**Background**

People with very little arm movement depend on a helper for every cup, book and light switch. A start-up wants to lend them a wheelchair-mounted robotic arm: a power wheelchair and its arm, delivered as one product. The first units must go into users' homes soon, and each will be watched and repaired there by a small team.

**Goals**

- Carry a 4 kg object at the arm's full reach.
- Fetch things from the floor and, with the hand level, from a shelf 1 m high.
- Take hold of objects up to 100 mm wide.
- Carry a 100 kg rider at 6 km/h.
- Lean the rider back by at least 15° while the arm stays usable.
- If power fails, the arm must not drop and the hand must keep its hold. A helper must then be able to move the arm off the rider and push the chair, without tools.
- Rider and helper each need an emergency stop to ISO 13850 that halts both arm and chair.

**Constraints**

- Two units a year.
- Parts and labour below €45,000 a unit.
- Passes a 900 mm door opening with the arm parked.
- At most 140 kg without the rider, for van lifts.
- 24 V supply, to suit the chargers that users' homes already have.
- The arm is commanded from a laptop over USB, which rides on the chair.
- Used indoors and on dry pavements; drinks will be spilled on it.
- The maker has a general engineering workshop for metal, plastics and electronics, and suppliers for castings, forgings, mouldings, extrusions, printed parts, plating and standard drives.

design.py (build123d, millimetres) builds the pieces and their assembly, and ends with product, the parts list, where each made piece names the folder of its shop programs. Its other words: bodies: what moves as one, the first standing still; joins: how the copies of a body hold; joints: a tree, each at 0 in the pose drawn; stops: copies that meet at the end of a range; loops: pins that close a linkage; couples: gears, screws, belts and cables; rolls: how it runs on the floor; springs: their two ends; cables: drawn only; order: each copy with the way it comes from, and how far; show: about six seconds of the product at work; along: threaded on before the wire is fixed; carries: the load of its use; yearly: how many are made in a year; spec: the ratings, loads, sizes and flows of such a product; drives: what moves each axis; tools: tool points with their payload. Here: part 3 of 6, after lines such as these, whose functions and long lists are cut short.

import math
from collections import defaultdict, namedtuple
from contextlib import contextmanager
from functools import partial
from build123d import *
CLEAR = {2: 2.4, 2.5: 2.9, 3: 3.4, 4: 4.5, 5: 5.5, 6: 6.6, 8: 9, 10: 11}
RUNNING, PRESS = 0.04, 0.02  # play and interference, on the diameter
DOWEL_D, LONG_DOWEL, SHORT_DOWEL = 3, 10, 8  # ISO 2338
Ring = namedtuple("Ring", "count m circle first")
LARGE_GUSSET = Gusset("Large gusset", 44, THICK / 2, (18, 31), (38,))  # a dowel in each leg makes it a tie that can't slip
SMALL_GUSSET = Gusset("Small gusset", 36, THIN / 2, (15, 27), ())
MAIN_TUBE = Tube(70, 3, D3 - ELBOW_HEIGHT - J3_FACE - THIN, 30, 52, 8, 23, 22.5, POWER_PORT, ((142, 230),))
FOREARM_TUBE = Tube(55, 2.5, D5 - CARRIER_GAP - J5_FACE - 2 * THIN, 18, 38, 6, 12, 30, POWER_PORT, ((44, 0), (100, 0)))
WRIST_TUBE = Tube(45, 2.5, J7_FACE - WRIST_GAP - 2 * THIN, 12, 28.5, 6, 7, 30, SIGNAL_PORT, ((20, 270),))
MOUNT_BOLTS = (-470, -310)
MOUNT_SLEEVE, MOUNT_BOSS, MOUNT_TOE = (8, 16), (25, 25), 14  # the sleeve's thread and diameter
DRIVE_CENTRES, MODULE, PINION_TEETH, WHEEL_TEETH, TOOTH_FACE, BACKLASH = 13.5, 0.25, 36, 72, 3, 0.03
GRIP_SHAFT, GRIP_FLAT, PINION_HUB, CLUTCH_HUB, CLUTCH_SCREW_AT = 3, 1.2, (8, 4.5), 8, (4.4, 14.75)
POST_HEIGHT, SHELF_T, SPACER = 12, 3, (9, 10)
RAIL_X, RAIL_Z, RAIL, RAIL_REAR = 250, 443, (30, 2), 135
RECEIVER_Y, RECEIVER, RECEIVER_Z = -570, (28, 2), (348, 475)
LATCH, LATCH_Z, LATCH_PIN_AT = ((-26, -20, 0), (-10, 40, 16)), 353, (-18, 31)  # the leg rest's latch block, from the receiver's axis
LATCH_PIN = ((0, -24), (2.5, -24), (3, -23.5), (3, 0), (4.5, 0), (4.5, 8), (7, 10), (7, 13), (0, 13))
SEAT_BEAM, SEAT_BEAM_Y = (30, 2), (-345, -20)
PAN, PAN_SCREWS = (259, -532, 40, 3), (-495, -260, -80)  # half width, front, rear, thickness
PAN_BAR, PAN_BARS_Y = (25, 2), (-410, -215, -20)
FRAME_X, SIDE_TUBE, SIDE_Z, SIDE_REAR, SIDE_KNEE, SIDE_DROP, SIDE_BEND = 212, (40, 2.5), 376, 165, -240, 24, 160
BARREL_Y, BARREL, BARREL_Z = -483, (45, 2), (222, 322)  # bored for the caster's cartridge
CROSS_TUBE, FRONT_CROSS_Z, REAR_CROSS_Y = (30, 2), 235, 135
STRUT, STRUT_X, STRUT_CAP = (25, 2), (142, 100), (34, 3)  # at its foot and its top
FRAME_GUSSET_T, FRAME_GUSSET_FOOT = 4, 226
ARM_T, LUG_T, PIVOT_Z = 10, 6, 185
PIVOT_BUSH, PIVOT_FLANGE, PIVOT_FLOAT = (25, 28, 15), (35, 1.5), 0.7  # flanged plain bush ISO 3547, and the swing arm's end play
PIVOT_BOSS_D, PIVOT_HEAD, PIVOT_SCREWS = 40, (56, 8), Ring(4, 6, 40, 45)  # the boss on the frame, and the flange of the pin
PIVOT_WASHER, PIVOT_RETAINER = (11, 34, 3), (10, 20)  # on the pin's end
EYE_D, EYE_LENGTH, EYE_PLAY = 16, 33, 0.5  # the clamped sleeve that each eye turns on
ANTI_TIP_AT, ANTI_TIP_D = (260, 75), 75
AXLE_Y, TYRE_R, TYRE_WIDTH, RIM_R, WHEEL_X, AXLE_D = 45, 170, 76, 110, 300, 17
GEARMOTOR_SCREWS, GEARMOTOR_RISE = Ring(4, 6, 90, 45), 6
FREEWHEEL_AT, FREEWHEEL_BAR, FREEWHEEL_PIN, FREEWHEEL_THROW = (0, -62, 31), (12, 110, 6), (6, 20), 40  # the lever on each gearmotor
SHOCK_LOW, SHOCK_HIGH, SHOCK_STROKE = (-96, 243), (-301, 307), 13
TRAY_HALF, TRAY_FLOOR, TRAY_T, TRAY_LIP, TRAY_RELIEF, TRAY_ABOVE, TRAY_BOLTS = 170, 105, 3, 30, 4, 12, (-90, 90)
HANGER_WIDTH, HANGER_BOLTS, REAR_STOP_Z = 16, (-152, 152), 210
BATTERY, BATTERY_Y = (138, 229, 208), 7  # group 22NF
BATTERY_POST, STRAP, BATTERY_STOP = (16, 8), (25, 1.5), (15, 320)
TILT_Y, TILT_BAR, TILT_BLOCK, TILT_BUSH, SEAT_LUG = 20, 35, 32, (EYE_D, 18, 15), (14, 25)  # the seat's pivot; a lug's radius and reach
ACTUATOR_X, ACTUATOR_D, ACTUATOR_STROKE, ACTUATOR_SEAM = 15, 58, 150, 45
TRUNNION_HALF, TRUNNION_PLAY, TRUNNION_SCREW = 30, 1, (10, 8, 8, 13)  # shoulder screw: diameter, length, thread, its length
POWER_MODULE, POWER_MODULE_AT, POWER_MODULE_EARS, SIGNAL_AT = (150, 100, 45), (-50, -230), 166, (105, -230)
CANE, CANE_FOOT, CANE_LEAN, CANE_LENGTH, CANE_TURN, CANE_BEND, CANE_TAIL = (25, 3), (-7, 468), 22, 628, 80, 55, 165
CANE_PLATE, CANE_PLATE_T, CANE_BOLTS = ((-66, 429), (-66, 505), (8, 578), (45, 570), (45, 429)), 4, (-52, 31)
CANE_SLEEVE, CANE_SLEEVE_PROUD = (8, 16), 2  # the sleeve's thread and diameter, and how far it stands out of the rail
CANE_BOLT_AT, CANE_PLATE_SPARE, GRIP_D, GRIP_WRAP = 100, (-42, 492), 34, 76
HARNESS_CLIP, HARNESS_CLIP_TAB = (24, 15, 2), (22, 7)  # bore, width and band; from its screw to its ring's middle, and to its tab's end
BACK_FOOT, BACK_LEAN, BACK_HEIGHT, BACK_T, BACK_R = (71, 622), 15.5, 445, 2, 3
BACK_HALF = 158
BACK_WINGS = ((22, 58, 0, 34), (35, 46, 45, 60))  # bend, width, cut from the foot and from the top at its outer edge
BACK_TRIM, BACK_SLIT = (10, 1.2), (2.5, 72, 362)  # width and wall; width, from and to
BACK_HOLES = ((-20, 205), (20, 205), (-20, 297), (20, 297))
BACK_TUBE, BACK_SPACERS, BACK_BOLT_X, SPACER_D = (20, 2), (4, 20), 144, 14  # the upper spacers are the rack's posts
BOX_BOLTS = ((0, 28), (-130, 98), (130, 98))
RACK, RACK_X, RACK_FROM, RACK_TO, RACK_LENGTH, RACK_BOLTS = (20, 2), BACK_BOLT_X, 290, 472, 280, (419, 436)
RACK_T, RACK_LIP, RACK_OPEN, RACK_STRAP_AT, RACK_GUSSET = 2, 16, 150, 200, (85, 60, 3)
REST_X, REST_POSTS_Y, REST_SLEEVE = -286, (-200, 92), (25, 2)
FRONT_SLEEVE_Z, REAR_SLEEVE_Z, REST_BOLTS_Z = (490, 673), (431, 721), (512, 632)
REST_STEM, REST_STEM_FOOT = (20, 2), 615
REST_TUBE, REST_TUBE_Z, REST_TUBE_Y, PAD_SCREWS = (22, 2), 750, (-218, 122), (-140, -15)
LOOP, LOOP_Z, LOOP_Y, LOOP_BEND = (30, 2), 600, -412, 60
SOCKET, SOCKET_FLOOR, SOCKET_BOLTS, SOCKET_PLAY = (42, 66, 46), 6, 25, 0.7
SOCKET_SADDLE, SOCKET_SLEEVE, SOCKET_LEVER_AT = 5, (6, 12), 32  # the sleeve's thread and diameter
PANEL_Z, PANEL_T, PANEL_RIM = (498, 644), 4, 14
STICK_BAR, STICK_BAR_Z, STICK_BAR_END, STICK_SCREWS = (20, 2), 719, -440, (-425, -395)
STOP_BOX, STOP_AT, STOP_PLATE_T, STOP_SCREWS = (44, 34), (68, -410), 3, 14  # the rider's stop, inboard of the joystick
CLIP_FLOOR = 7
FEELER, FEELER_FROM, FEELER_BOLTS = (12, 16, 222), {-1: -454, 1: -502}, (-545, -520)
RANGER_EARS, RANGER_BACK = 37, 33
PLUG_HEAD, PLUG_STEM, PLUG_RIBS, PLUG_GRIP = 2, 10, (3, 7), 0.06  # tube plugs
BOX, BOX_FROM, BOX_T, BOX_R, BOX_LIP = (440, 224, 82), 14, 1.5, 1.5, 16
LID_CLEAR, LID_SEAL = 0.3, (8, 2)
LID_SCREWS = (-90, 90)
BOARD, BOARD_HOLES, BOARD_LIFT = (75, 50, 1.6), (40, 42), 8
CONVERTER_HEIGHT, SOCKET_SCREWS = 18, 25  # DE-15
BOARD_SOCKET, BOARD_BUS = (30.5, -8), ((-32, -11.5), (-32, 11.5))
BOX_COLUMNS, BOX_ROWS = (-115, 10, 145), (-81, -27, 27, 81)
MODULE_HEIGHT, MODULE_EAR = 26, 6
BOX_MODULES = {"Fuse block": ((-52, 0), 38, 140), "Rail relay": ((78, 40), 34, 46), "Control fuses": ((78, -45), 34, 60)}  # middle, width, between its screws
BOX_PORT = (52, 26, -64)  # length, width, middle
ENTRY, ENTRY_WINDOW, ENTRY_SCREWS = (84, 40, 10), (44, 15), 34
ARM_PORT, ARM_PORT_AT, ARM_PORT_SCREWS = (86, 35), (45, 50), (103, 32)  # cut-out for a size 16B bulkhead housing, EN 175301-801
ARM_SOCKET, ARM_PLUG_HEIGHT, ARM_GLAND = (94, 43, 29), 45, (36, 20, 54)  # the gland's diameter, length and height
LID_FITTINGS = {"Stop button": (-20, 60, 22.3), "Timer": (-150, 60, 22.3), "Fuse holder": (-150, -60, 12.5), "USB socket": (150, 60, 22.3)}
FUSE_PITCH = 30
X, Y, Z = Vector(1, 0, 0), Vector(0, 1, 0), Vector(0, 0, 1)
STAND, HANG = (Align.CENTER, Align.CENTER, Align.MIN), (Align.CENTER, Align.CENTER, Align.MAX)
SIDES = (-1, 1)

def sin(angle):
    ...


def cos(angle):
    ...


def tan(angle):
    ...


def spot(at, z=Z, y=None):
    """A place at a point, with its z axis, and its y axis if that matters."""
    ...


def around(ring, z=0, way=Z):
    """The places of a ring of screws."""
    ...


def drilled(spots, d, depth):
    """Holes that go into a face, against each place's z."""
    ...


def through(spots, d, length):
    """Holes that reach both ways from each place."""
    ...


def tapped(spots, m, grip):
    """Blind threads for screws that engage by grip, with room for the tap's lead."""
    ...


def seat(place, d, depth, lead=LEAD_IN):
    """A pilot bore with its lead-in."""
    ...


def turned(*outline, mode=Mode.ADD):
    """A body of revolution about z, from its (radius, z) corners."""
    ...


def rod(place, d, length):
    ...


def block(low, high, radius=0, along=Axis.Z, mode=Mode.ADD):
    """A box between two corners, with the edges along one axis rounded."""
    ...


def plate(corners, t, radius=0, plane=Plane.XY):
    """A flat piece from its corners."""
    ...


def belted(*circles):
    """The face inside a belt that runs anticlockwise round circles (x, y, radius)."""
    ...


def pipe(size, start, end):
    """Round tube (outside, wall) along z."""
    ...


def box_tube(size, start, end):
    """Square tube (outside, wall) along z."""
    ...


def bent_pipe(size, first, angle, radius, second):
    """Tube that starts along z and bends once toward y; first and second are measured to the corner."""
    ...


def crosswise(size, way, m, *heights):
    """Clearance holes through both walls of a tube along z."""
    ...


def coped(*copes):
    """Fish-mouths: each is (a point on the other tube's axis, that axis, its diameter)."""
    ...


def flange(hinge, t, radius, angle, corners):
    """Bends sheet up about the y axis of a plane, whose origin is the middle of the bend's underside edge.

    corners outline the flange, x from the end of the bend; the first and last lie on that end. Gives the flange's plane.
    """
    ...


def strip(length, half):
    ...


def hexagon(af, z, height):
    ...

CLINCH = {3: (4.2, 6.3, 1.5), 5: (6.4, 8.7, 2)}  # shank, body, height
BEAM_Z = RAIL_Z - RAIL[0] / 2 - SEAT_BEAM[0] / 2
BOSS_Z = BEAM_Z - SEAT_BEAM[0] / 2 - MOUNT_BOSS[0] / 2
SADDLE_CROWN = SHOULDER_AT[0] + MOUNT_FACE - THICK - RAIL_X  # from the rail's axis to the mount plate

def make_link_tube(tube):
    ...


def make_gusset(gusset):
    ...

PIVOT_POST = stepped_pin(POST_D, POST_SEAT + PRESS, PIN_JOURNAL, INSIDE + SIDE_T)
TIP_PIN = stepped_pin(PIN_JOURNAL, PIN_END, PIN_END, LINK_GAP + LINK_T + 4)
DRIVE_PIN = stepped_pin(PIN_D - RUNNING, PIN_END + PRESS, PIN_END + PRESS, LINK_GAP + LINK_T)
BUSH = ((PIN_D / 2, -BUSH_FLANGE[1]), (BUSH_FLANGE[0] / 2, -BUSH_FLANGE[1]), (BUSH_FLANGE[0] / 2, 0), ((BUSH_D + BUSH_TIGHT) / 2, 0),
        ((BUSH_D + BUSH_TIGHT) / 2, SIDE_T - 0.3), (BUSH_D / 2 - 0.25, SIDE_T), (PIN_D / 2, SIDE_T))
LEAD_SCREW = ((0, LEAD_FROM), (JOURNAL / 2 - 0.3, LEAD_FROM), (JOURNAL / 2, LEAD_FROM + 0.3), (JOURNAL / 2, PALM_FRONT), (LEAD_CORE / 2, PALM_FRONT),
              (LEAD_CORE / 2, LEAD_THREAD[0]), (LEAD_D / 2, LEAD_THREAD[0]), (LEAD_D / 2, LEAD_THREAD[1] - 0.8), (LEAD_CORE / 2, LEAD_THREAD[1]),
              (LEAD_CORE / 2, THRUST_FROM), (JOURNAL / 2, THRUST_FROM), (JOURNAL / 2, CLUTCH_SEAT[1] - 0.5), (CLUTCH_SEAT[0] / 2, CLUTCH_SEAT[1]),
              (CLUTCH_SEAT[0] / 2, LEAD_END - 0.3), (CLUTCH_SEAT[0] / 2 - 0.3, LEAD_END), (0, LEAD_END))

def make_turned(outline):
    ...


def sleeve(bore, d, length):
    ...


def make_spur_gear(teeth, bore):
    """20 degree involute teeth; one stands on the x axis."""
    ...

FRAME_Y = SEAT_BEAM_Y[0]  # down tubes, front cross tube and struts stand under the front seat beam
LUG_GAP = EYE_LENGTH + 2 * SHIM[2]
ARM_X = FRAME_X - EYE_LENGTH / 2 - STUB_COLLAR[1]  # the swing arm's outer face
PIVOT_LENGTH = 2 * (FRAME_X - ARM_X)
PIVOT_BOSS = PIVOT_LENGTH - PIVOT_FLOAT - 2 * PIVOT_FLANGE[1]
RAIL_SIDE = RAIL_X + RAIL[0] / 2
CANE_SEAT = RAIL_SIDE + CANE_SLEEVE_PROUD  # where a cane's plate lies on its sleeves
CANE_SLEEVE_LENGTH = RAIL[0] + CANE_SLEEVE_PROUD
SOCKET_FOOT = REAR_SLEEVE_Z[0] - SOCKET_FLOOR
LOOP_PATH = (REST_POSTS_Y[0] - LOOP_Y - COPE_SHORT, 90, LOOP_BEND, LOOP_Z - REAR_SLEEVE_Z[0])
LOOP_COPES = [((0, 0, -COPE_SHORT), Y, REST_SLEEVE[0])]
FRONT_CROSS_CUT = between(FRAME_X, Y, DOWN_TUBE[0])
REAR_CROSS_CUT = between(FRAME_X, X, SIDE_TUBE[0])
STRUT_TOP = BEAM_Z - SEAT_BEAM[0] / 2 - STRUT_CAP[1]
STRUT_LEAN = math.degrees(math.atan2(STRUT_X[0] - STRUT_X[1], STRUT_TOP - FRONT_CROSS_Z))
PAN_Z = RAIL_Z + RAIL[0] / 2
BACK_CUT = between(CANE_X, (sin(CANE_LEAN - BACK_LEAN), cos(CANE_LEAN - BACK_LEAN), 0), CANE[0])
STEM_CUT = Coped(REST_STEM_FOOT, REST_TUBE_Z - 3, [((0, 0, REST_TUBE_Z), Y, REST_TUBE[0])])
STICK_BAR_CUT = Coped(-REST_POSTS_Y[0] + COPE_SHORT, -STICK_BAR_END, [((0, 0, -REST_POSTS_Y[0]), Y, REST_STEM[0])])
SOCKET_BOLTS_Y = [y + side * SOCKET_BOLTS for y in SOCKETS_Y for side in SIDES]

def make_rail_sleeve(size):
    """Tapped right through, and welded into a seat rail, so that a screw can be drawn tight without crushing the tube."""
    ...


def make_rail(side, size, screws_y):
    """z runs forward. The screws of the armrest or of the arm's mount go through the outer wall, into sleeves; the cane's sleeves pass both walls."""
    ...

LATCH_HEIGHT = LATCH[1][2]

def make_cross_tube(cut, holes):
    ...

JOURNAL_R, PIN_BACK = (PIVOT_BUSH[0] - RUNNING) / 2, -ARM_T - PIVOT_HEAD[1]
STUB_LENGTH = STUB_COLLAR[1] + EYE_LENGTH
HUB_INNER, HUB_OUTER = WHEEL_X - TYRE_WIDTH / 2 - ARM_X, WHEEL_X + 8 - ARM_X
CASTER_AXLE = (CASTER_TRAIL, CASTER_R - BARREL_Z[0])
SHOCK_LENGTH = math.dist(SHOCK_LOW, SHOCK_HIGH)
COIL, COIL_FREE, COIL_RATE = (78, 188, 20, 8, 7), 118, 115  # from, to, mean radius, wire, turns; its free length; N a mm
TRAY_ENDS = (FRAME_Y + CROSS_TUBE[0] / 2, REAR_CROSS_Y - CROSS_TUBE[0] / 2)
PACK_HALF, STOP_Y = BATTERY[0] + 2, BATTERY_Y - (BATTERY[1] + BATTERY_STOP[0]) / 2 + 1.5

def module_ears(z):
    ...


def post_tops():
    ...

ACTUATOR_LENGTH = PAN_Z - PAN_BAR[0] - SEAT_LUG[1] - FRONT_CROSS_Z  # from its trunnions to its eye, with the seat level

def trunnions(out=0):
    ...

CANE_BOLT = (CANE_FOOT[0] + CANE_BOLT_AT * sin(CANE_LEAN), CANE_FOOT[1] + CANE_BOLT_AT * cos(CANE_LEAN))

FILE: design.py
def make_cane_plate():
    """Drawn in the chair's side view."""
    with BuildPart() as gusset:
        plate(CANE_PLATE, CANE_PLATE_T, 6)
        drilled([Pos(y, RAIL_Z, CANE_PLATE_T) for y in CANE_BOLTS], CLEAR[CANE_SLEEVE[0]], CANE_PLATE_T)
        drilled([Pos(*at, CANE_PLATE_T) for at in (CANE_BOLT, CANE_PLATE_SPARE)], CLEAR[6], CANE_PLATE_T)
    return gusset.part


BACK = spot((0, *BACK_FOOT), (0, -cos(BACK_LEAN), sin(BACK_LEAN)), (0, sin(BACK_LEAN), cos(BACK_LEAN)))  # the shell's rear face; y up it, z forward


def back_tube_height(spacer):
    """Where up the shell the canes lie a spacer's length and a cross tube's radius behind it."""
    foot = (BACK.inverse() * Pos(0, *CANE_FOOT)).position
    return foot.Y + (foot.Z + spacer + BACK_TUBE[0] / 2) / tan(CANE_LEAN - BACK_LEAN)


def make_back_tube():
    with BuildPart() as tube:
        pipe(BACK_TUBE, *BACK_CUT[:2])
        coped(*BACK_CUT.copes)
        crosswise(BACK_TUBE, X, 6, -BACK_BOLT_X, BACK_BOLT_X)
    return tube.part


def wing_hinge(side):
    return Plane((side * BACK_HALF, 0, 0), x_dir=X * side, z_dir=Z)

def shell_panels(edges, grow=0):
    """The shell's five panels, thicker by grow on each face; edges gives their foot and top from the shell's own. Gives the outer wings' planes."""
    wings = []
    block((-BACK_HALF, edges(0, BACK_HEIGHT)[0], -grow), (BACK_HALF, edges(0, BACK_HEIGHT)[1], BACK_T + grow))
    for side in SIDES:
        hinge, near = wing_hinge(side).offset(-grow), edges(0, BACK_HEIGHT)
        for angle, width, foot, top in BACK_WINGS:
            far = edges(foot, BACK_HEIGHT - top)
            corners = ((0, side * near[0]), (width, side * far[0]), (width, side * far[1]), (0, side * near[1]))
            wing = flange(hinge, BACK_T + 2 * grow, BACK_R - grow, angle, corners[::side])
            hinge, near = Plane(wing.location * Pos(width, 0, 0)), far
        wings.append(wing)
    return wings


def make_back_trim(top):
    """A channel along the shell's top or its foot, notched for the rack's posts and their screws."""
    width, wall = BACK_TRIM
    with BuildPart() as sheet:
        shell_panels(lambda low, high: (low, high))
    with BuildPart() as trim:
        shell_panels(lambda low, high: (high - width, high + wall) if top else (low - wall, low + width), wall)
        add(sheet.part, mode=Mode.SUBTRACT)
        for side in SIDES if top else ():
            block((side * RACK_X - RACK[0] / 2 - RACK_GUSSET[2] - 0.5, RACK_FROM, -2 * wall), (side * RACK_X + RACK[0] / 2 + RACK_GUSSET[2] + 0.5, RACK_TO, 0), mode=Mode.SUBTRACT)
            through([Pos(side * RACK_X, RACK_BOLTS[1], BACK_T)], 11, 4 * wall)
    return trim.part


def make_back_shell():
    gap, start, end = BACK_SLIT
    with BuildPart() as shell:
        for side, wing in zip(SIDES, shell_panels(lambda low, high: (low, high))):
            with BuildSketch(wing) as slit:
                with Locations((BACK_WINGS[1][1] / 2, side * (start + end) / 2)):
                    SlotOverall(end - start, gap, rotation=90)
            extrude(slit.sketch, BACK_T, dir=wing.z_dir, mode=Mode.SUBTRACT)
        drilled([Pos(*at, BACK_T) for at in BACK_HOLES], CLEAR[6], BACK_T)
        drilled([Pos(side * BACK_BOLT_X, back_tube_height(s), BACK_T) for s in BACK_SPACERS for side in SIDES], CLEAR[6], BACK_T)
        drilled([Pos(*at, BACK_T) for at in BOX_BOLTS + tuple((side * RACK_X, y) for y in RACK_BOLTS for side in SIDES)], CLEAR[5], BACK_T)
    return shell.part


def make_hook_tape(length):
    with BuildPart() as tape:
        Box(length, 50, 1.5, align=STAND)
    return tape.part


def make_rack_post():
    """Lies between the shell and the upper back tube, and bears on the shell below it."""
    with BuildPart() as post:
        block((-RACK[0] / 2, -RACK[0] / 2, RACK_FROM), (RACK[0] / 2, RACK[0] / 2, RACK_TO))
        through([spot((0, 0, z), Y) for z in RACK_BOLTS], 5, 2 * RACK[0])
        crosswise(RACK, Y, 6, back_tube_height(RACK[0]))
    return post.part


def make_tube_plug(size, square=False):
    """Goes in against z; its ribs are drawn as they lie in the tube."""
    bore = size[0] - 2 * size[1]
    layers = [(size[0], 0, PLUG_HEAD), (bore - 3, -PLUG_STEM, PLUG_STEM), *((bore + PLUG_GRIP, -depth - 1, 1) for depth in PLUG_RIBS)]
    with BuildPart() as insert:
        for width, start, length in layers:
            if square:
                block((-width / 2, -width / 2, start), (width / 2, width / 2, start + length), 2)
            else:
                rod(Pos(0, 0, start), width, length)
        drilled([spot((0, 0, -PLUG_STEM), -Z)], bore - 7, PLUG_STEM)
    return insert.part


def make_rack_rail():
    with BuildPart() as rail:
        box_tube(RACK, 0, RACK_LENGTH)
    return rail.part


RACK_BEND = 2 * RACK_T
RACK_HALF, RACK_INSIDE = RACK_X + RACK[0] / 2 - RACK_BEND, RACK_X - RACK[0] / 2
RACK_FLOOR = RACK_LENGTH - RACK_BEND


def make_rack_tray():
    """Lies on the rails, y to the rear; its lips keep the laptop from sliding off backward or sideways."""
    with BuildPart() as tray:
        block((-RACK_HALF, 0, 0), (RACK_HALF, RACK_FLOOR, RACK_T))
        block((-RACK_INSIDE, -10, 0), (RACK_INSIDE, RACK_OPEN, RACK_T), 6, mode=Mode.SUBTRACT)
        flange(Plane((0, RACK_FLOOR, 0), x_dir=Y, z_dir=Z), RACK_T, RACK_T, 90, strip(RACK_LIP, RACK_HALF - TRAY_RELIEF))
        for side in SIDES:
            flange(Plane((side * RACK_HALF, (RACK_FLOOR - TRAY_RELIEF) / 2, 0), x_dir=X * side, z_dir=Z), RACK_T, RACK_T, 90, strip(RACK_LIP, (RACK_FLOOR - TRAY_RELIEF) / 2))
    return tray.part


def make_rack_gusset():
    """x runs along the rail, y down the post."""
    reach, drop, t = RACK_GUSSET
    with BuildPart() as gusset:
        plate(((0, 0), (reach, 0), (reach, RACK[0]), (RACK[0], drop), (0, drop)), t, 2)
    return gusset.part


def make_rack_strap():
    """Round the rails and the tray, whose underside is z = 0; it is let out to go over the laptop."""
    (width, t), half, top = STRAP, RACK_HALF + RACK_BEND, RACK_BEND + RACK_LIP
    with BuildPart() as strap:
        block((-half - t, -width / 2, -RACK[0] - t), (half + t, width / 2, top + t))
        block((-half, -width, -RACK[0]), (half, width, top), mode=Mode.SUBTRACT)
        block((-12, -15, top + t), (12, 15, top + 5), 3)
    return strap.part


def make_rest_socket(size):
    """Its +x face is a saddle that bolts round the seat rail."""
    width, length, height = SOCKET
    with BuildPart() as socket:
        block((-width / 2, -length / 2, 0), (width / 2 + SOCKET_SADDLE, length / 2, height), 3)
        through([spot((-RAIL_X - REST_X, 0, RAIL_Z - SOCKET_FOOT), Y)], RAIL[0], 2 * length)
        seat(Pos(0, 0, height), size[0] + SOCKET_PLAY, height - SOCKET_FLOOR)
        through([spot((0, side * SOCKET_BOLTS, RAIL_Z - SOCKET_FOOT), X) for side in SIDES], CLEAR[6], 2 * width)
        drilled([spot((-width / 2, 0, SOCKET_LEVER_AT), -X)], 6, width / 2)
    return socket.part


LEVER_STUD = 10


def make_clamp_lever():
    """z = 0 is the tip of its stud; the handle points along y."""
    with BuildPart() as lever:
        turned((0, 0), (2.4, 0), (3, 0.6), (3, LEVER_STUD), (6.5, LEVER_STUD), (6.5, LEVER_STUD + 11), (0, LEVER_STUD + 11))
        extrude(Pos(0, 0, LEVER_STUD + 7) * belted((0, 0, 7), (0, 52, 6)), 5, dir=Z)
    return lever.part


def make_pad_clip():
    """The armrest's release finger, on a saddle under the rest tube, whose axis is z = 0."""
    r = REST_TUBE[0] / 2
    with BuildPart() as clip:
        block((-14, -62, -r - CLIP_FLOOR), (14, 8, 0), 5, Axis.X)
        plate(((-52, -r - 1), (-104, -26), (-152, -62), (-148, -67), (-100, -35), (-52, -r - CLIP_FLOOR)), 12, plane=Plane.YZ.offset(-6))
        through([spot((0, 0, 0), Y)], REST_TUBE[0], 200)
        through([Pos(0, PAD_SCREWS[1], 0)], CLEAR[5], 4 * r)
    return clip.part


def stop_screws(z=0, way=Z):
    return [spot((STOP_AT[0], STOP_AT[1] + side * STOP_SCREWS, z), way) for side in SIDES]


def make_stop_plate():
    """Lies between the stick bar and the joystick."""
    half = STOP_BOX[0] / 2
    with BuildPart() as shelf:
        block((-STICK_BAR[0] / 2, STOP_AT[1] - half, 0), (STOP_AT[0] + half, STOP_AT[1] + half, STOP_PLATE_T), 4)
        drilled([Pos(0, y, STOP_PLATE_T) for y in STICK_SCREWS], CLEAR[5], STOP_PLATE_T)
        drilled(stop_screws(STOP_PLATE_T), CLEAR[4], STOP_PLATE_T)
    return shelf.part


def make_stop_box():
    side, height = STOP_BOX
    with BuildPart() as box:
        with Locations(STOP_AT):
            Box(side, side, height, align=STAND)
        fillet(box.edges().filter_by(Axis.Z), 4)
        drilled(stop_screws(0, -Z), 4, 10)
    return box.part


def make_rest_sleeve(ends):
    with BuildPart() as tube:
        pipe(REST_SLEEVE, *ends)
        crosswise(REST_SLEEVE, X, 5, *REST_BOLTS_Z)
    return tube.part


def make_rest_stem():
    with BuildPart() as tube:
        pipe(REST_STEM, *STEM_CUT[:2])
        coped(*STEM_CUT.copes)
        crosswise(REST_STEM, X, 5, REST_BOLTS_Z[1])
    return tube.part


def make_rest_tube():
    with BuildPart() as tube:
        pipe(REST_TUBE, -REST_TUBE_Y[1], -REST_TUBE_Y[0])
        crosswise(REST_TUBE, Y, 5, *(-y for y in PAD_SCREWS))
    return tube.part


def make_rest_loop():
    with BuildPart() as tube:
        bent_pipe(LOOP, *LOOP_PATH)
        coped(*LOOP_COPES)
    return tube.part


def make_stick_bar():
    with BuildPart() as bar:
        box_tube(STICK_BAR, *STICK_BAR_CUT[:2])
        coped(*STICK_BAR_CUT.copes)
        crosswise(STICK_BAR, Y, 5, *(-y for y in STICK_SCREWS))
    return bar.part


def make_side_panel():
    """x runs forward from the rear post, z outward."""
    span, (low, high) = REST_POSTS_Y[1] - REST_POSTS_Y[0], PANEL_Z
    with BuildPart() as panel:
        block((14, low, 0), (span - 14, high, PANEL_T), 4)
        block((14, low, -PANEL_RIM), (span - 14, high, 0), 4)
        block((14 + PANEL_T, low + PANEL_T, -PANEL_RIM), (span - 14 - PANEL_T, high - PANEL_T, 0), 2, mode=Mode.SUBTRACT)
        for z in REST_BOLTS_Z:
            block((-10, z - 10, 0), (span + 10, z + 10, PANEL_T), 5)
        for i in range(3):
            z, x = low + 34 + 19 * i, 150 - 24 * i
            plate(((x, z), (span - 22, z), (span - 22, z + 8), (x - 10, z + 8)), 1.5, plane=Plane.XY.offset(PANEL_T))
            plate(((36, z), (x - 34, z), (x - 44, z + 8), (36, z + 8)), 1.5, plane=Plane.XY.offset(PANEL_T))
        plate(((138, low + 26), (148, low + 26), (48, low + 106), (38, low + 106)), 1.5, plane=Plane.XY.offset(PANEL_T))
        drilled([Pos(x, z, PANEL_T) for x in (0, span) for z in REST_BOLTS_Z], CLEAR[5], PANEL_T)
    return panel.part


def make_arm_pad():
    with BuildPart() as pad:
        block((-31, -210, 0), (31, 74, 8), 22)
        block((-29, -208, 8), (29, 72, 10), 20)  # the seam between base and cushion
        block((-31, -210, 10), (31, 74, 33), 22)
        fillet(pad.faces().sort_by(Axis.Z)[-1].edges(), 11)
        drilled([spot((0, y, 0), -Z) for y in PAD_SCREWS], 5, 12)
    return pad.part


# The joystick's case from its rear: y, width, underside, belt, top; z = 0 is the plate that it stands on.
STICK_CASE = ((-380, 56, 4, 22, 32), (-392, 68, 0, 24, 38), (-410, 76, 0, 28, 48), (-424, 80, 0, 32, 72), (-446, 84, 0, 40, 76),
              (-470, 86, -12, 48, 76), (-515, 86, -13, 54, 75), (-550, 80, 10, 52, 72), (-578, 62, 28, 50, 68), (-590, 36, 38, 50, 62))
STICK_GROOVES, STICK_GROOVE_LEAN = ((-402, 26), (-417, 30), (-454, 43), (-463, 46), (-506, 53)), 35  # across the belt: y and z
STICK_AT = (-468, 76)
CHARGER = spot((0, -532, -1.8), (0, -sin(33), -cos(33)), -Y * cos(33) + Z * sin(33))  # the three-pole socket under its nose


def make_joystick_case():
    with BuildPart() as case:
        for grow, limits in ((4, lambda low, belt, top: (belt - 6, belt + 6)), (0, lambda low, belt, top: (low, top))):
            for y, width, *heights in STICK_CASE:
                low, high = limits(*heights)
                with BuildSketch(Plane.XZ.offset(-y + grow * (y + 485) / -210)):
                    with Locations((0, (low + high) / 2)):
                        RectangleRounded(width + grow, high - low, 0.3 * min(width, high - low))
            loft(ruled=True)
            if grow:
                with Locations(*(Pos(0, y, z) * Rot(STICK_GROOVE_LEAN, 0, 0) for y, z in STICK_GROOVES)):
                    Box(100, 2, 40, mode=Mode.SUBTRACT)
        drilled([CHARGER * Pos(0, 0, 2)], 24, 6)
        drilled([CHARGER * pole for pole in around(Ring(3, 2.5, 9, 90), -4)], 2.5, 6)
        drilled([spot((side * 18, -562, 10), -Z) for side in SIDES], 7, 16)
        rod(spot((0, -419, 56), (0, 1, 1)), 6, 24)
        drilled([Pos(0, STICK_AT[0], STICK_AT[1] + 5)], 50, 8)
        drilled([spot((0, y, 0), -Z) for y in STICK_SCREWS], 5, 12)
    return case.part


def make_joystick():
    """Knob and bellows."""
    folds = [corner for i, r in enumerate((22, 23, 21)) for corner in ((r - 5, 8 * i + 2), (r, 8 * i + 5), (r, 8 * i + 7))]
    with BuildPart() as stick:
        turned((0, 0), (24.9, 0), (24.9, 1.5), *folds, (13, 28), (7, 34), (7, 40), (10.5, 64), (9, 68), (0, 69))
    return stick.part


def feeler_bolts(side):
    return [FEELER_FROM[side] - y for y in FEELER_BOLTS]


def make_feeler_bar():
    """z runs forward; one bar suits both sides."""
    width, height, length = FEELER
    with BuildPart() as bar:
        Box(width, height, length, align=STAND)
        crosswise(FEELER, X, 5, *feeler_bolts(-1), *feeler_bolts(1))
        through([spot((0, 0, length - RANGER_BACK + side * RANGER_EARS / 2), X) for side in SIDES], 3, 2 * width)
        tapped([Pos(0, 0, length)], 3, 4.5)
    return bar.part


def make_ranger():
    with BuildPart() as ranger:
        with BuildSketch():
            SlotCenterToCenter(RANGER_EARS, 7.5)
        extrude(amount=1.5)
        block((-14.7, -6.5, 0), (14.7, 6.5, 7))
        block((-14.5, -4.2, 7), (14.5, 4.2, 13.5))
        drilled([Pos(x, 0, 13.5) for x in (-10, 9)], 6, 1.5)
        drilled([Pos(side * RANGER_EARS / 2, 0, 1.5) for side in SIDES], CLEAR[3], 1.5)
    return ranger.part


def make_ranger_socket():
    """Three poles at 2 mm pitch, JST PH."""
    with BuildPart() as socket:
        block((-5, -12.5, 1.5), (5, -6.5, 6.5))
        block((-4.2, -12.5, 2.2), (4.2, -8, 5.8), mode=Mode.SUBTRACT)
    return socket.part


# ================================================================ controller box: z = 0 is the back shell

BOX_BEND = BOX_T + BOX_R
CELLS = [(x, y) for x in BOX_COLUMNS for y in BOX_ROWS]


def board_holes(z):
    return [Pos(sx * BOARD_HOLES[0] / 2, sy * BOARD_HOLES[1] / 2, z) for sx in SIDES for sy in SIDES]


def box_bolts(z):
    return [Pos(-x, y - BOX_FROM - BOX[1] / 2, z) for x, y in BOX_BOLTS]


def lid_screws(z):
    return [Pos(side * (BOX[0] / 2 - BOX_LIP + 5), y, z) for side in SIDES for y in LID_SCREWS]


def box_port():
    return spot((-BOX[0] / 2, BOX_PORT[2], BOX[2] / 2), -X, Z)


def entry_screws(z):
    return [Pos(side * ENTRY_SCREWS, 0, z) for side in SIDES]


def arm_port():
    """z points out of the box, x down the back shell."""
    return spot((-BOX[0] / 2, *ARM_PORT_AT), -X, Z)


def arm_port_screws(z):
    return [Pos(sx * ARM_PORT_SCREWS[0] / 2, sy * ARM_PORT_SCREWS[1] / 2, z) for sx in SIDES for sy in SIDES]


def module_holes(name, z):
    return [Pos(0, side * BOX_MODULES[name][2] / 2, z) for side in SIDES]


def box_standoffs(z):
    return [Pos(*cell, 0) * hole for cell in CELLS for hole in board_holes(z)] + [Pos(*at, 0) * hole for name, (at, *_) in BOX_MODULES.items() for hole in module_holes(name, z)]


def make_controller_box():
    width, length, depth = BOX
    with BuildPart() as box:
        block((BOX_BEND - width / 2, -length / 2, 0), (width / 2 - BOX_BEND, length / 2, BOX_T))
        for side in SIDES:
            wall = flange(Plane((side * (width / 2 - BOX_BEND), 0, 0), x_dir=X * side, z_dir=Z), BOX_T, BOX_R, 90, strip(depth - 2 * BOX_BEND, length / 2))
            flange(Plane(wall.location * Pos(depth - 2 * BOX_BEND, 0, 0)), BOX_T, BOX_R, 90, strip(BOX_LIP, length / 2))
        drilled(box_standoffs(BOX_T) + lid_screws(depth), CLINCH[3][0], BOX_T)
        drilled(box_bolts(BOX_T), CLINCH[5][0], BOX_T)
        with BuildSketch(box_port()) as port:
            SlotOverall(*BOX_PORT[:2])
        extrude(port.sketch, -BOX_T, mode=Mode.SUBTRACT)
        drilled([box_port() * s for s in entry_screws(0)], CLEAR[5], BOX_T)
        with BuildSketch(arm_port()) as cut_out:
            RectangleRounded(*ARM_PORT, 2)
        extrude(cut_out.sketch, -BOX_T, mode=Mode.SUBTRACT)
        drilled([arm_port() * s for s in arm_port_screws(0)], CLEAR[4], BOX_T)
    return box.part


def lid_fittings(name):
    """Places on the lid's outside, in the box's coordinates."""
    x, y, _ = LID_FITTINGS[name]
    return [Pos(x + FUSE_PITCH * i, y, BOX[2] + BOX_T) for i in range(2 if name == "Fuse holder" else 1)]


LID = Pos(0, 0, BOX[2] + BOX_T) * Rot(0, 180, 0)
LID_SKIRT = BOX[2] + BOX_T - BOX_BEND - LID_CLEAR


def make_box_lid():
    """z = 0 is its outside."""
    width, length, depth = BOX
    with BuildPart() as lid:
        block((-width / 2, -length / 2, 0), (width / 2, length / 2, BOX_T))
        for side in SIDES:
            flange(Plane((0, side * length / 2, 0), x_dir=Y * side, z_dir=Z), BOX_T, BOX_R, 90, strip(LID_SKIRT, width / 2))
        through([LID.inverse() * s for s in lid_screws(depth)], CLEAR[3], 4 * BOX_T)
        for name, (_, _, d) in LID_FITTINGS.items():
            through([LID.inverse() * s for s in lid_fittings(name)], d, 4 * BOX_T)
    return lid.part


def make_lid_seal():
    """Stuck inside a skirt of the lid, at its free thickness; the box's floor and walls squeeze it by a quarter."""
    half, (width, t) = BOX[0] / 2, LID_SEAL
    with BuildPart() as seal:
        block((-half, -t, LID_CLEAR), (half, 0, LID_CLEAR + LID_SKIRT))
        block((width - half, -t, LID_CLEAR + width), (half - width, 0, BOX[2]), mode=Mode.SUBTRACT)
    return seal.part


def make_arm_socket():
    """Bulkhead housing with its gasket and insert; z = 0 is the box's wall."""
    length, width, height = ARM_SOCKET
    with BuildPart() as socket:
        block((-ARM_PORT_SCREWS[0] / 2 - 5, -width / 2, 0), (ARM_PORT_SCREWS[0] / 2 + 5, width / 2, 4), 4)
        block((-length / 2, -width / 2, 4), (length / 2, width / 2, height), 5)
        block((1 - ARM_PORT[0] / 2, 1 - ARM_PORT[1] / 2, -10), (ARM_PORT[0] / 2 - 1, ARM_PORT[1] / 2 - 1, 0), 2)
        for side in SIDES:
            block((side * 30 - 12, -width / 2 - 3, 12), (side * 30 + 12, width / 2 + 3, height), 2, Axis.Y)
        drilled(arm_port_screws(4), CLEAR[4], 4)
    return socket.part


def make_arm_plug():
    """The hood on the arm's harness; two levers lock it on the socket."""
    (length, width, height), (d, reach, z) = ARM_SOCKET, ARM_GLAND
    with BuildPart() as hood:
        block((-length / 2, -width / 2, height), (length / 2, width / 2, height + ARM_PLUG_HEIGHT), 5)
        fillet(hood.faces().sort_by(Axis.Z)[-1].edges(), 4)
        rod(spot((-length / 2, 0, z), -X), d, reach)
    return hood.part


def make_box_module(name):
    """A cased part on a plate with two ears."""
    _, width, span = BOX_MODULES[name]
    with BuildPart() as module:
        block((-width / 2, -span / 2 - MODULE_EAR, 0), (width / 2, span / 2 + MODULE_EAR, BOARD[2]), 3)
        block((-width / 2, MODULE_EAR - span / 2, BOARD[2]), (width / 2, span / 2 - MODULE_EAR, MODULE_HEIGHT), 3)
        drilled(module_holes(name, BOARD[2]), 3.2, BOARD[2])
    return module.part


def make_cable_entry():
    """A split frame whose rubber lips grip the cables; the plugs pass the port before it is closed."""
    length, width, height = ENTRY
    with BuildPart() as frame:
        block((-length / 2, -width / 2, 0), (length / 2, width / 2, height), 6)
        with BuildSketch() as window:
            SlotOverall(*ENTRY_WINDOW)
        extrude(window.sketch, height, mode=Mode.SUBTRACT)
        drilled(entry_screws(height), CLEAR[5], height)
    return frame.part


def board_blank():
    Box(*BOARD, align=STAND)
    drilled(board_holes(BOARD[2]), 3.2, BOARD[2])


def make_servo_board():
    with BuildPart() as board:
        board_blank()
        drilled([Pos(*BOARD_SOCKET, BOARD[2]) * Pos(0, side * SOCKET_SCREWS / 2, 0) for side in SIDES], 3.2, BOARD[2])
    return board.part


def make_converter():
    """A cased converter on a plate with the boards' holes."""
    with BuildPart() as module:
        board_blank()
        block((-35, -17, BOARD[2]), (35, 17, CONVERTER_HEIGHT), 3)
    return module.part


def make_panel_part(d, *knob):
    """A threaded barrel that goes through the lid, with its knob on z = 0."""
    with BuildPart() as part:
        turned((0, -28), (d / 2 - 1.5, -28), (d / 2 - 1.5, -10), (d / 2, -10), (d / 2, 0), *knob)
    return part.part


def make_panel_nut(d):
    with BuildPart() as nut:
        hexagon(d + 5, 0, 4)
        Hole(d / 2)
    return nut.part


# ================================================================ pieces that differ only in their sizes

make_main_tube = partial(make_link_tube, MAIN_TUBE)
make_forearm_tube = partial(make_link_tube, FOREARM_TUBE)
make_wrist_tube = partial(make_link_tube, WRIST_TUBE)
make_large_gusset = partial(make_gusset, LARGE_GUSSET)
make_small_gusset = partial(make_gusset, SMALL_GUSSET)
make_pivot_post = partial(make_turned, PIVOT_POST)
make_tip_pin = partial(make_turned, TIP_PIN)
make_drive_pin = partial(make_turned, DRIVE_PIN)
make_bush = partial(make_turned, BUSH)
make_lead_screw = partial(make_turned, LEAD_SCREW)
make_spur_wheel = partial(make_spur_gear, WHEEL_TEETH, CLUTCH_HUB)
make_sensor_spacer = partial(make_turned, sleeve(CLEAR[4], *SPACER))
make_back_spacer = partial(make_turned, sleeve(CLEAR[6], SPACER_D, BACK_SPACERS[0]))
make_mount_sleeve = partial(make_rail_sleeve, MOUNT_SLEEVE)
make_socket_sleeve = partial(make_rail_sleeve, SOCKET_SLEEVE)
make_cane_sleeve = partial(make_turned, sleeve(*CANE_SLEEVE, CANE_SLEEVE_LENGTH))
make_pivot_boss = partial(make_turned, sleeve(PIVOT_BUSH[1], PIVOT_BOSS_D, PIVOT_BOSS))
make_eye_sleeve = partial(make_turned, sleeve(CLEAR[10], EYE_D - RUNNING, EYE_LENGTH))
make_seat_rail = partial(make_rail, -1, SOCKET_SLEEVE, SOCKET_BOLTS_Y)
make_arm_rail = partial(make_rail, 1, MOUNT_SLEEVE, MOUNT_BOLTS)
make_latch_pin = partial(make_turned, LATCH_PIN)
make_front_cross_tube = partial(make_cross_tube, FRONT_CROSS_CUT, TRAY_BOLTS)
make_rear_cross_tube = partial(make_cross_tube, REAR_CROSS_CUT, HANGER_BOLTS)
make_front_socket = partial(make_rest_socket, LOOP)
make_rear_socket = partial(make_rest_socket, REST_SLEEVE)
make_front_sleeve = partial(make_rest_sleeve, FRONT_SLEEVE_Z)
make_rear_sleeve = partial(make_rest_sleeve, REAR_SLEEVE_Z)


# ================================================================ putting it together

PLACES, BODIES, STEPS = defaultdict(list), defaultdict(list, chair=[]), [[]]
JOINS, JOINTS, COUPLES, LOOPS, STOPS, SPRINGS, DRIVES = [], [], [], [], [], [], []


def point(place, at=(0, 0, 0)):
    return [round(v, 4) for v in (place * Pos(at)).position]


def heading(place, way=Z):
    return [round(v, 6) for v in (place * Pos(way)).position - place.position]


def enter(piece, body, place):
    PLACES[piece].append(place)
    BODIES[body].append(f"{piece}-{len(PLACES[piece])}")
    return BODIES[body][-1]


def put(piece, body, places, way=Z, travel=40):
    """Puts copies on a body; each comes from the given way in its own axes. Gives their names."""
    names, ways = [], defaultdict(list)
    for place in places:
        names.append(enter(piece, body, place))
        ways[tuple(heading(place, way))].append(names[-1])
    STEPS[-1] += [{"put": copies, "from": list(direction), "travel": travel} for direction, copies in ways.items()]
    return names


def one(piece, body, place, way=Z, travel=40):
    return put(piece, body, [place], way, travel)[0]


def unit(parts, place, way=Z, travel=40):
    """Puts the parts (piece, body[, place within it]) of one bought unit in one step."""
    names = [enter(piece, body, place * (within[0] if within else Pos())) for piece, body, *within in parts]
    STEPS[-1].append({"put": names, "from": heading(place, way), "travel": travel})
    return names


@contextmanager
def aside(name, place, way, travel):
    """What is put inside is built on the bench, and then goes on as one."""
    STEPS.append([])
    yield
    steps = STEPS.pop()
    STEPS[-1] += [{"group": name, "steps": steps}, {"put": [f"@{name}"], "from": heading(place, way), "travel": travel}]


def by_path(copy, *moves):
    """The last step comes in by several moves, given from its place outward."""
    STEPS[-1][-1] = {"put": [copy], "path": [[round(v, 4) for v in move] for move in moves]}


def tied(piece, body, place, *round_what):
    strap = enter(piece, body, place)
    STEPS[-1].append({"put": [strap], "in_place": "tied"})
    join("tie", strap, *round_what)


def screws(kind, m, length, body, places, on=Pos()):
    """Those in tapped metal take medium thread locker."""
    return put(f"{kind} M{m}x{length}", body, [on * place for place in places], Z, length + 4)


def bolts(kind, m, length, grip, body, places, room=1):
    """Screws through a grip, each with its lock nut; through a bare tube they are drawn up only snug."""
    screws(kind, m, length, body, places)
    put(f"Lock nut M{m}", body, [place * Pos(0, 0, -grip) * Rot(180, 0, 0) for place in places], Z, length - grip + room)


def dowels(length, body, places, seat_copy, d=DOWEL_D):
    """Pressed into their seats, against each place's z; the place is the pin's outer end."""
    join("press", seat_copy, *put(f"Dowel {d}x{length}", body, [place * Pos(0, 0, -length) for place in places], Z, length + 2))


def join(how, first, *others):
    JOINS.extend([first, other, how] for other in others)


def hinge(name, on, moves, place, **more):
    JOINTS.append({"name": name, "type": "hinge", "on": on, "moves": moves, "at": point(place), "axis": heading(place), **more})


def slide(name, on, moves, place, **more):
    JOINTS.append({"name": name, "type": "slide", "on": on, "moves": moves, "at": point(place), "axis": heading(place), **more})


def stops(joint, ends, *between):
    STOPS.extend({"joint": joint, "at": end, "between": list(between)} for end in ends)


CAP, BUTTON, SUNK, SET = "Cap screw", "Button screw", "Countersunk screw", "Set screw"
FORWARD = spot((0, 0, 0), -Y, Z)  # for tubes that run forward
ACROSS = spot((0, 0, 0), X, Z)  # for tubes across the chair, and plates drawn in its side view


def side_view(side, x, t):
    """The place of a plate of thickness t that lies outward of x."""
    return Pos(side * x - (t if side < 0 else 0), 0, 0) * ACROSS


# ---------------------------------------------------------------- chair

def cap_tube(shape, size, tube, place, body="seat"):
    """Closes a tube's end; the place's z points out of it."""
    join("press", tube, one(f"{shape} plug {size[0]}x{size[1]}", body, place, Z, 12))


def arm_pivot(side):
    return spot((side * ARM_X, FRAME_Y, PIVOT_Z), X * side)


def seat_pivot(side):
    """The middle of a pivot's sleeve; y points away from the beam that carries its lugs."""
    return spot((side * FRAME_X, TILT_Y, SIDE_Z + SIDE_TUBE[0] / 2 + TILT_BAR / 2), X * side, Y)


TRUNNION = Pos(ACTUATOR_X, PAN_BARS_Y[0], FRONT_CROSS_Z)
ACTUATOR_EYE = TRUNNION * spot((0, 0, ACTUATOR_LENGTH), X, -Z)

def weld_frame():
    """MIG welded; then the barrels and pivot bosses are bored and the tilt blocks and trunnion lugs reamed, each pair in line; then powder coated. Bushes and plugs go in last."""
    bosses, blocks = {}, {}
    sides = {s: one("Side tube", "chair", spot((s * FRAME_X, SIDE_REAR, SIDE_Z), -Y, -Z), -Y) for s in SIDES[:1]}
    rear = one("Rear cross tube", "chair", Pos(0, REAR_CROSS_Y, SIDE_Z) * ACROSS)
    sides[1] = one("Side tube", "chair", spot((FRAME_X, SIDE_REAR, SIDE_Z), -Y, -Z), -X)
    join("weld", rear, *sides.values())
    with aside("front frame", Pos(), -Z, 200):
        downs = {-1: one("Down tube", "chair", Pos(-FRAME_X, FRAME_Y, 0))}
        front = one("Front cross tube", "chair", Pos(0, FRAME_Y, FRONT_CROSS_Z) * ACROSS)
        downs[1] = one("Down tube", "chair", Pos(FRAME_X, FRAME_Y, 0), X)
        join("weld", front, *downs.values())
        for s in SIDES:
            for x, way in ((FRAME_X - LUG_GAP / 2 - LUG_T, -s), (FRAME_X + LUG_GAP / 2, s)):
                join("weld", downs[s], one("Shock lug", "chair", side_view(s, x, LUG_T), Z * way))
            bosses[s] = enter("Pivot boss", "chair", arm_pivot(s) * Pos(0, 0, (PIVOT_LENGTH - PIVOT_BOSS) / 2))
            STEPS[-1].append({"put": [bosses[s]], "from": [0, 0, -1], "travel": 40})
            join("weld", downs[s], bosses[s])
    barrels = {s: one("Caster barrel", "chair", Pos(s * FRAME_X, BARREL_Y, 0), -Y) for s in SIDES}
    for s in SIDES:
        join("weld", sides[s], downs[s], barrels[s])
        join("weld", one("Frame gusset", "chair", side_view(s, FRAME_X - FRAME_GUSSET_T / 2, FRAME_GUSSET_T), Z * s), sides[s], downs[s], barrels[s])
        strut = one("Seat strut", "chair", Pos(s * STRUT_X[0], FRAME_Y, FRONT_CROSS_Z) * Rot(0, 0, 90 - 90 * s) * Rot(0, -STRUT_LEAN, 0))
        join("weld", strut, front, one("Strut cap", "chair", Pos(s * STRUT_X[1], FRAME_Y, STRUT_TOP)))
        join("weld", front, one("Trunnion lug", "chair", Pos(ACTUATOR_X, 0, 0) * side_view(s, TRUNNION_HALF + TRUNNION_PLAY, LUG_T), -X))
        blocks[s] = one("Tilt block", "chair", seat_pivot(s) * Pos(0, 0, -TILT_BLOCK / 2), Y)
        join("weld", sides[s], blocks[s])
    for s in SIDES:
        for seat_copy, bush, middle, length in ((bosses[s], "Pivot bush", arm_pivot(s) * Pos(0, 0, PIVOT_LENGTH / 2), PIVOT_BOSS), (blocks[s], "Tilt bush", seat_pivot(s), TILT_BLOCK)):
            join("press", seat_copy, *put(bush, "chair", [middle * spot((0, 0, end * length / 2), Z * -end) for end in SIDES], -Z, 20))
        cap_tube("Round", SIDE_TUBE, sides[s], spot((s * FRAME_X, SIDE_REAR, SIDE_Z), Y), "chair")
    return barrels


def weld_seat():
    """MIG welded, then powder coated."""
    rails = {-1: one("Seat rail", "seat", Pos(-RAIL_X, 0, RAIL_Z) * FORWARD)}
    bars = put("Pan bar", "seat", [Pos(0, y, PAN_Z - PAN_BAR[0] / 2) * ACROSS for y in PAN_BARS_Y])
    rails[1] = one("Arm rail", "seat", Pos(RAIL_X, 0, RAIL_Z) * FORWARD, X)
    beams = put("Seat beam", "seat", [Pos(0, y, BEAM_Z) * ACROSS for y in SEAT_BEAM_Y], -Y)
    for s, name, screws_y in ((-1, "Socket sleeve", SOCKET_BOLTS_Y), (1, "Mount sleeve", MOUNT_BOLTS)):
        join("weld", rails[s], *bars, *beams, one("Hanger receiver", "seat", Pos(s * RAIL_X, RECEIVER_Y, 0), -Y))
        join("weld", rails[s], *put(name, "seat", [spot((s * (RAIL_X - RAIL[0] / 2), y, RAIL_Z), X * s) for y in screws_y], -Z, 30))
        join("weld", rails[s], *put("Cane sleeve", "seat", [spot((s * (CANE_SEAT - CANE_SLEEVE_LENGTH), y, RAIL_Z), X * s) for y in CANE_BOLTS]))
    join("weld", beams[0], one("Mount boss", "seat", spot((RAIL_X + SADDLE_CROWN - MOUNT_BOSS[1], FRAME_Y, BOSS_Z), X, Z), -Y, 30))
    for member, middle in ((beams[1], seat_pivot(-1)), (beams[1], seat_pivot(1)), (bars[0], ACTUATOR_EYE)):
        join("weld", member, *put("Seat lug", "seat", [middle * Pos(0, 0, z) for z in (-LUG_GAP / 2, LUG_GAP / 2 + LUG_T)], Y))
    for s in SIDES:
        cap_tube("Round", RAIL, rails[s], spot((s * RAIL_X, RAIL_REAR, RAIL_Z), Y))
        for beam, y in zip(beams, SEAT_BEAM_Y):
            cap_tube("Square", SEAT_BEAM, beam, spot((s * RAIL_SIDE, y, BEAM_Z), X * s, Z))


def eye_sleeve(body, middle):
    return one("Eye sleeve", body, middle * Pos(0, 0, -EYE_LENGTH / 2))


def lug_bolt(body, middle, way):
    """Clamps an eye's sleeve between its two lugs. The sleeve goes in with room at each end; shims, picked to fill what welding has left, slide in from the given way."""
    put("Shim washer M10", body, [middle * Pos(0, 0, z) for z in (-LUG_GAP / 2, EYE_LENGTH / 2)], way, 30)
    bolts(CAP, 10, 60, 2 * LUG_T + LUG_GAP, body, [middle * spot((0, 0, -LUG_GAP / 2 - LUG_T), -Z)])


def tilting_seat():
    """The seat turns on two pivots behind its rear beam. Level, it rests on the struts; the actuator lifts its front by up to 20 degrees."""
    with aside("tilt actuator", TRUNNION, -Y, 250):
        case, ram = unit([("Tilt actuator", "actuator"), ("Actuator rod", "actuator rod", Rot(0, 0, 90))], TRUNNION)
        eye_sleeve("seat", ACTUATOR_EYE)
    put("Shoulder screw", "actuator", [TRUNNION * s for s in trunnions()], Z, 25)
    for s in SIDES:
        eye_sleeve("seat", seat_pivot(s))
    with aside("seat frame", Pos(), Z, 80):
        weld_seat()
    for middle, way in ((seat_pivot(-1), Y), (seat_pivot(1), Y), (ACTUATOR_EYE, X)):
        lug_bolt("seat", middle, way)
    hinge("seat pivot", "chair", "seat", seat_pivot(-1))
    hinge("trunnion", "chair", "actuator", TRUNNION * ACROSS)
    slide("tilt", "actuator", "actuator rod", TRUNNION, range=[0, ACTUATOR_STROKE])
    stops("tilt", (0, ACTUATOR_STROKE), ram, case)
    LOOPS.append({"between": ["actuator rod", "seat"], "at": point(ACTUATOR_EYE), "axis": heading(ACTUATOR_EYE)})
    DRIVES.append({"joint": "tilt", "by": [case, ram], "rated": 1500, "peak": 2000, "speed": 8, "brake": True})


def swing_angle(length):
    """The angle at the swing arm's pivot between the strut's two eyes."""
    low, high = (math.dist((FRAME_Y, PIVOT_Z), at) for at in (SHOCK_LOW, SHOCK_HIGH))
    return math.degrees(math.acos((low ** 2 + high ** 2 - length ** 2) / (2 * low * high)))


BUMP = round(swing_angle(SHOCK_LENGTH) - swing_angle(SHOCK_LENGTH - SHOCK_STROKE), 2)  # lifts the wheel by 39 mm


def running_gear(s, hand, barrel_copy):
    """One side's swing arm, strut, gearmotor, drive wheel, anti-tip wheel and caster."""
    swing, damper, plunger, wheel, tip, free = (f"{hand} {name}" for name in ("swing arm", "strut", "strut rod", "wheel", "anti-tip", "freewheel"))
    axle = spot((s * ARM_X, AXLE_Y, TYRE_R), X * s, (0, -cos(GEARMOTOR_RISE), sin(GEARMOTOR_RISE)))
    strut = spot((s * FRAME_X, *SHOCK_LOW), (0, SHOCK_HIGH[0] - SHOCK_LOW[0], SHOCK_HIGH[1] - SHOCK_LOW[1]), X * s)
    low, high, tail = (spot((s * FRAME_X, *at), X * s, heading(strut)) for at in (SHOCK_LOW, SHOCK_HIGH, ANTI_TIP_AT))
    on_arm, pivot = Pos(0, 0, ARM_X - FRAME_X), arm_pivot(s)
    with aside(damper, strut, -Z, 60):
        case, ram, coil = unit([("Shock damper", damper), ("Shock rod", plunger), ("Shock coil", damper)], strut)
        eye_sleeve("chair", high)
        one("Stub sleeve", swing, low * on_arm, -Z, 45)
    lug_bolt("chair", high, X * -s)
    one("Swing arm", swing, side_view(s, ARM_X - ARM_T, ARM_T), -Y, 500)
    one("Pivot pin", swing, pivot, -Z, 65)
    screws(SUNK, PIVOT_SCREWS.m, 16, swing, around(PIVOT_SCREWS, PIN_BACK, -Z), pivot)
    one("Pivot washer", swing, pivot * Pos(0, 0, PIVOT_LENGTH))
    screws(CAP, *PIVOT_RETAINER, swing, [Pos(0, 0, PIVOT_LENGTH + PIVOT_WASHER[2])], pivot)
    with aside(tip, tail, Z, 40):
        one("Anti-tip wheel", tip, tail)
        one("Stub sleeve", swing, tail * on_arm, -Z, 45)
    for middle in (low, tail):
        one("Wide washer M10", swing, middle * Pos(0, 0, EYE_LENGTH / 2))
        bolts(CAP, 10, 70, ARM_T + STUB_LENGTH + 4, swing, [middle * on_arm * spot((0, 0, -ARM_T), -Z)])
    raised = Pos(FREEWHEEL_AT) * Rot(0, 0, s * FREEWHEEL_THROW / 2)
    *motor, lever = unit([("Wheel motor", swing), ("Wheel axle", wheel), ("Freewheel lever", free, raised)], axle, Z, 120)
    screws(CAP, 6, 20, swing, around(GEARMOTOR_SCREWS, -ARM_T, -Z), axle)
    tyre = unit([("Wheel rim", wheel), ("Tyre", wheel)], axle * Pos(0, 0, WHEEL_X - ARM_X), Z, 100)[1]
    one("Wide washer M8", wheel, axle * Pos(0, 0, HUB_OUTER))
    screws(CAP, 8, 20, wheel, [Pos(0, 0, HUB_OUTER + 4)], axle)
    hinge(swing, "chair", swing, Pos(arm_pivot(s).position) * ACROSS, range=[0, BUMP])
    hinge(damper, "chair", damper, Pos(high.position) * ACROSS)
    slide(plunger, damper, plunger, strut)
    stops(swing, (0, BUMP), ram, case)
    LOOPS.append({"between": [plunger, swing], "at": point(low), "axis": heading(low)})
    SPRINGS.append({"copy": coil, "from": [plunger, point(strut, (0, 0, COIL[0]))], "to": [damper, point(strut, (0, 0, COIL[1]))]})
    hinge(tip, swing, tip, tail)
    hinge(wheel, swing, wheel, Pos(axle.position) * ACROSS)
    hinge(free, swing, free, Pos((axle * raised).position) * ACROSS, range=[-FREEWHEEL_THROW, 0], holds_by=[lever, motor[0]])  # by the gearmotor's own detent
    stops(free, (-FREEWHEEL_THROW, 0), lever, motor[0])
    DRIVES.append({"joint": wheel, "by": motor, "rated": 20, "peak": 60, "speed": 750, "brake": True})
    swivel, roller = Pos(s * FRAME_X, BARREL_Y, BARREL_Z[0]), Pos(0, *CASTER_AXLE) * ACROSS
    caster = unit([("Caster cartridge", "chair"), ("Caster fork", f"{hand} fork"), ("Caster wheel", f"{hand} caster", roller)], swivel, -Z, 120)
    join("press", barrel_copy, caster[0])
    hinge(f"{hand} swivel", "chair", f"{hand} fork", swivel)
    hinge(f"{hand} caster", f"{hand} fork", f"{hand} caster", swivel * roller)
    return [[wheel, tyre], [f"{hand} caster", caster[2]]]


POWER, SIGNAL = Pos(*POWER_MODULE_AT, TRAY_FLOOR + TRAY_T), Pos(*SIGNAL_AT, TRAY_FLOOR + BOARD_LIFT)
CELL_PAIR = [Pos(s * (BATTERY[0] / 2 + 2), BATTERY_Y, TRAY_FLOOR + TRAY_T) for s in SIDES]


def battery_tray():
    with aside("battery tray", Pos(), -Z, 320):
        tray = one("Battery tray", "chair", Pos(0, 0, TRAY_FLOOR))
        join("press", tray, *put("Standoff M3x8", "chair", [SIGNAL * hole for hole in board_holes(-BOARD_LIFT)], -Z, 12))
        one("Signal converter", "chair", SIGNAL, Z, 300)
        screws(BUTTON, 3, 6, "chair", board_holes(BOARD[2]), SIGNAL)
        one("Power module", "chair", POWER, Z, 300)
        bolts(CAP, 5, 14, 4 + TRAY_T, "chair", [POWER * ear for ear in module_ears(4)])
        one("Battery stop", "chair", Pos(0, STOP_Y, TRAY_FLOOR + TRAY_T + BATTERY_STOP[0] / 2) * ACROSS, Y, 300)
        bolts(CAP, 6, 25, BATTERY_STOP[0] + TRAY_T, "chair", [Pos(x, STOP_Y, TRAY_FLOOR + TRAY_T + BATTERY_STOP[0]) for x in HANGER_BOLTS])
    grip = TRAY_T + CROSS_TUBE[0]
    bolts(CAP, 6, 40, grip, "chair", [spot((x, TRAY_ENDS[0] + TRAY_T - grip, FRONT_CROSS_Z), -Y) for x in TRAY_BOLTS])
    bolts(CAP, 6, 40, grip, "chair", [spot((x, TRAY_ENDS[1] - TRAY_T + grip, SIDE_Z), Y) for x in HANGER_BOLTS])
    return tray


def batteries(tray):
    """They slide in from behind, with the chair complete and on its wheels; the fuses are on a rear post."""
    cells = []
    for cell, rear in zip(CELL_PAIR, ("Battery terminal", "Battery fuse")):
        with aside(f"battery {len(cells) + 1}", cell, Y, 300):
            cells.append(one("Battery", "chair", cell))
            for name, top in zip(("Battery terminal", rear), post_tops()):
                one(name, "chair", cell * top)
            screws(CAP, 6, 12, "chair", [top * Pos(0, 0, 3) for top in post_tops()], cell)
    join("rests", tray, *cells)
    tied("Battery strap", "chair", Pos(0, BATTERY_Y, TRAY_FLOOR), *cells)
    one("Battery stop", "chair", spot((0, TRAY_ENDS[1] + BATTERY_STOP[0] / 2, REAR_STOP_Z), X, Y), Y)
    bolts(CAP, 6, 25, BATTERY_STOP[0] + TRAY_T, "chair", [spot((x, TRAY_ENDS[1] + BATTERY_STOP[0], REAR_STOP_Z), Y) for x in HANGER_BOLTS])


CLIP = Pos(RAIL_X, PAN_SCREWS[1], PAN_Z + PAN[3])  # grips the arm's harness ahead of the tyre


def seat_fittings():
    one("Seat pan", "seat", Pos(0, 0, PAN_Z))
    heads = [Pos(s * RAIL_X, y, PAN_Z + PAN[3]) for s in SIDES for y in PAN_SCREWS]
    bolts(BUTTON, 5, 40, PAN[3] + RAIL[0], "seat", [head for head in heads if head.position != CLIP.position])
    one("Harness clip", "seat", CLIP)
    bolts(BUTTON, 5, 45, HARNESS_CLIP[2] + PAN[3] + RAIL[0], "seat", [CLIP * Pos(0, 0, HARNESS_CLIP[2])])
    latch = Pos(-RAIL_X, RECEIVER_Y, LATCH_Z)
    one("Latch block", "seat", latch, -X)
    screws(BUTTON, 5, 40, "seat", [spot((RECEIVER[0] / 2, 0, LATCH_HEIGHT / 2), X)], latch)
    one("Latch pin", "seat", latch * Pos(*LATCH_PIN_AT, LATCH_HEIGHT))
    one("Lock nut M6", "seat", latch * spot((*LATCH_PIN_AT, 0), -Z), Z, 10)
    for s in SIDES:
        bar = Pos(s * (RAIL_SIDE + FEELER[0] / 2), FEELER_FROM[s], RAIL_Z) * FORWARD
        one("Feeler bar", "seat", bar, X * s)
        bolts(BUTTON, 5, 50, FEELER[0] + RAIL[0], "seat", [spot((s * (RAIL_SIDE + FEELER[0]), y, RAIL_Z), X * s) for y in FEELER_BOLTS])
        flank, nose = bar * spot((s * FEELER[0] / 2, 0, FEELER[2] - RANGER_BACK), X * s, Y), bar * Pos(RANGER_EARS / 2, 0, FEELER[2])
        for place in (flank, nose):
            unit([("Infrared ranger", "seat"), ("Ranger socket", "seat")], place)
        screws(BUTTON, 3, 6, "seat", [flank * Pos(ear * RANGER_EARS / 2, 0, 1.5) for ear in SIDES] + [nose * Pos(-RANGER_EARS / 2, 0, 1.5)])


CONTROLLER = BACK * Pos(0, BOX_FROM + BOX[1] / 2, 0) * Rot(0, 180, 0)
PANEL_THREADS = {"Stop button": 22, "Timer": 22, "Fuse holder": 12, "USB socket": 22}
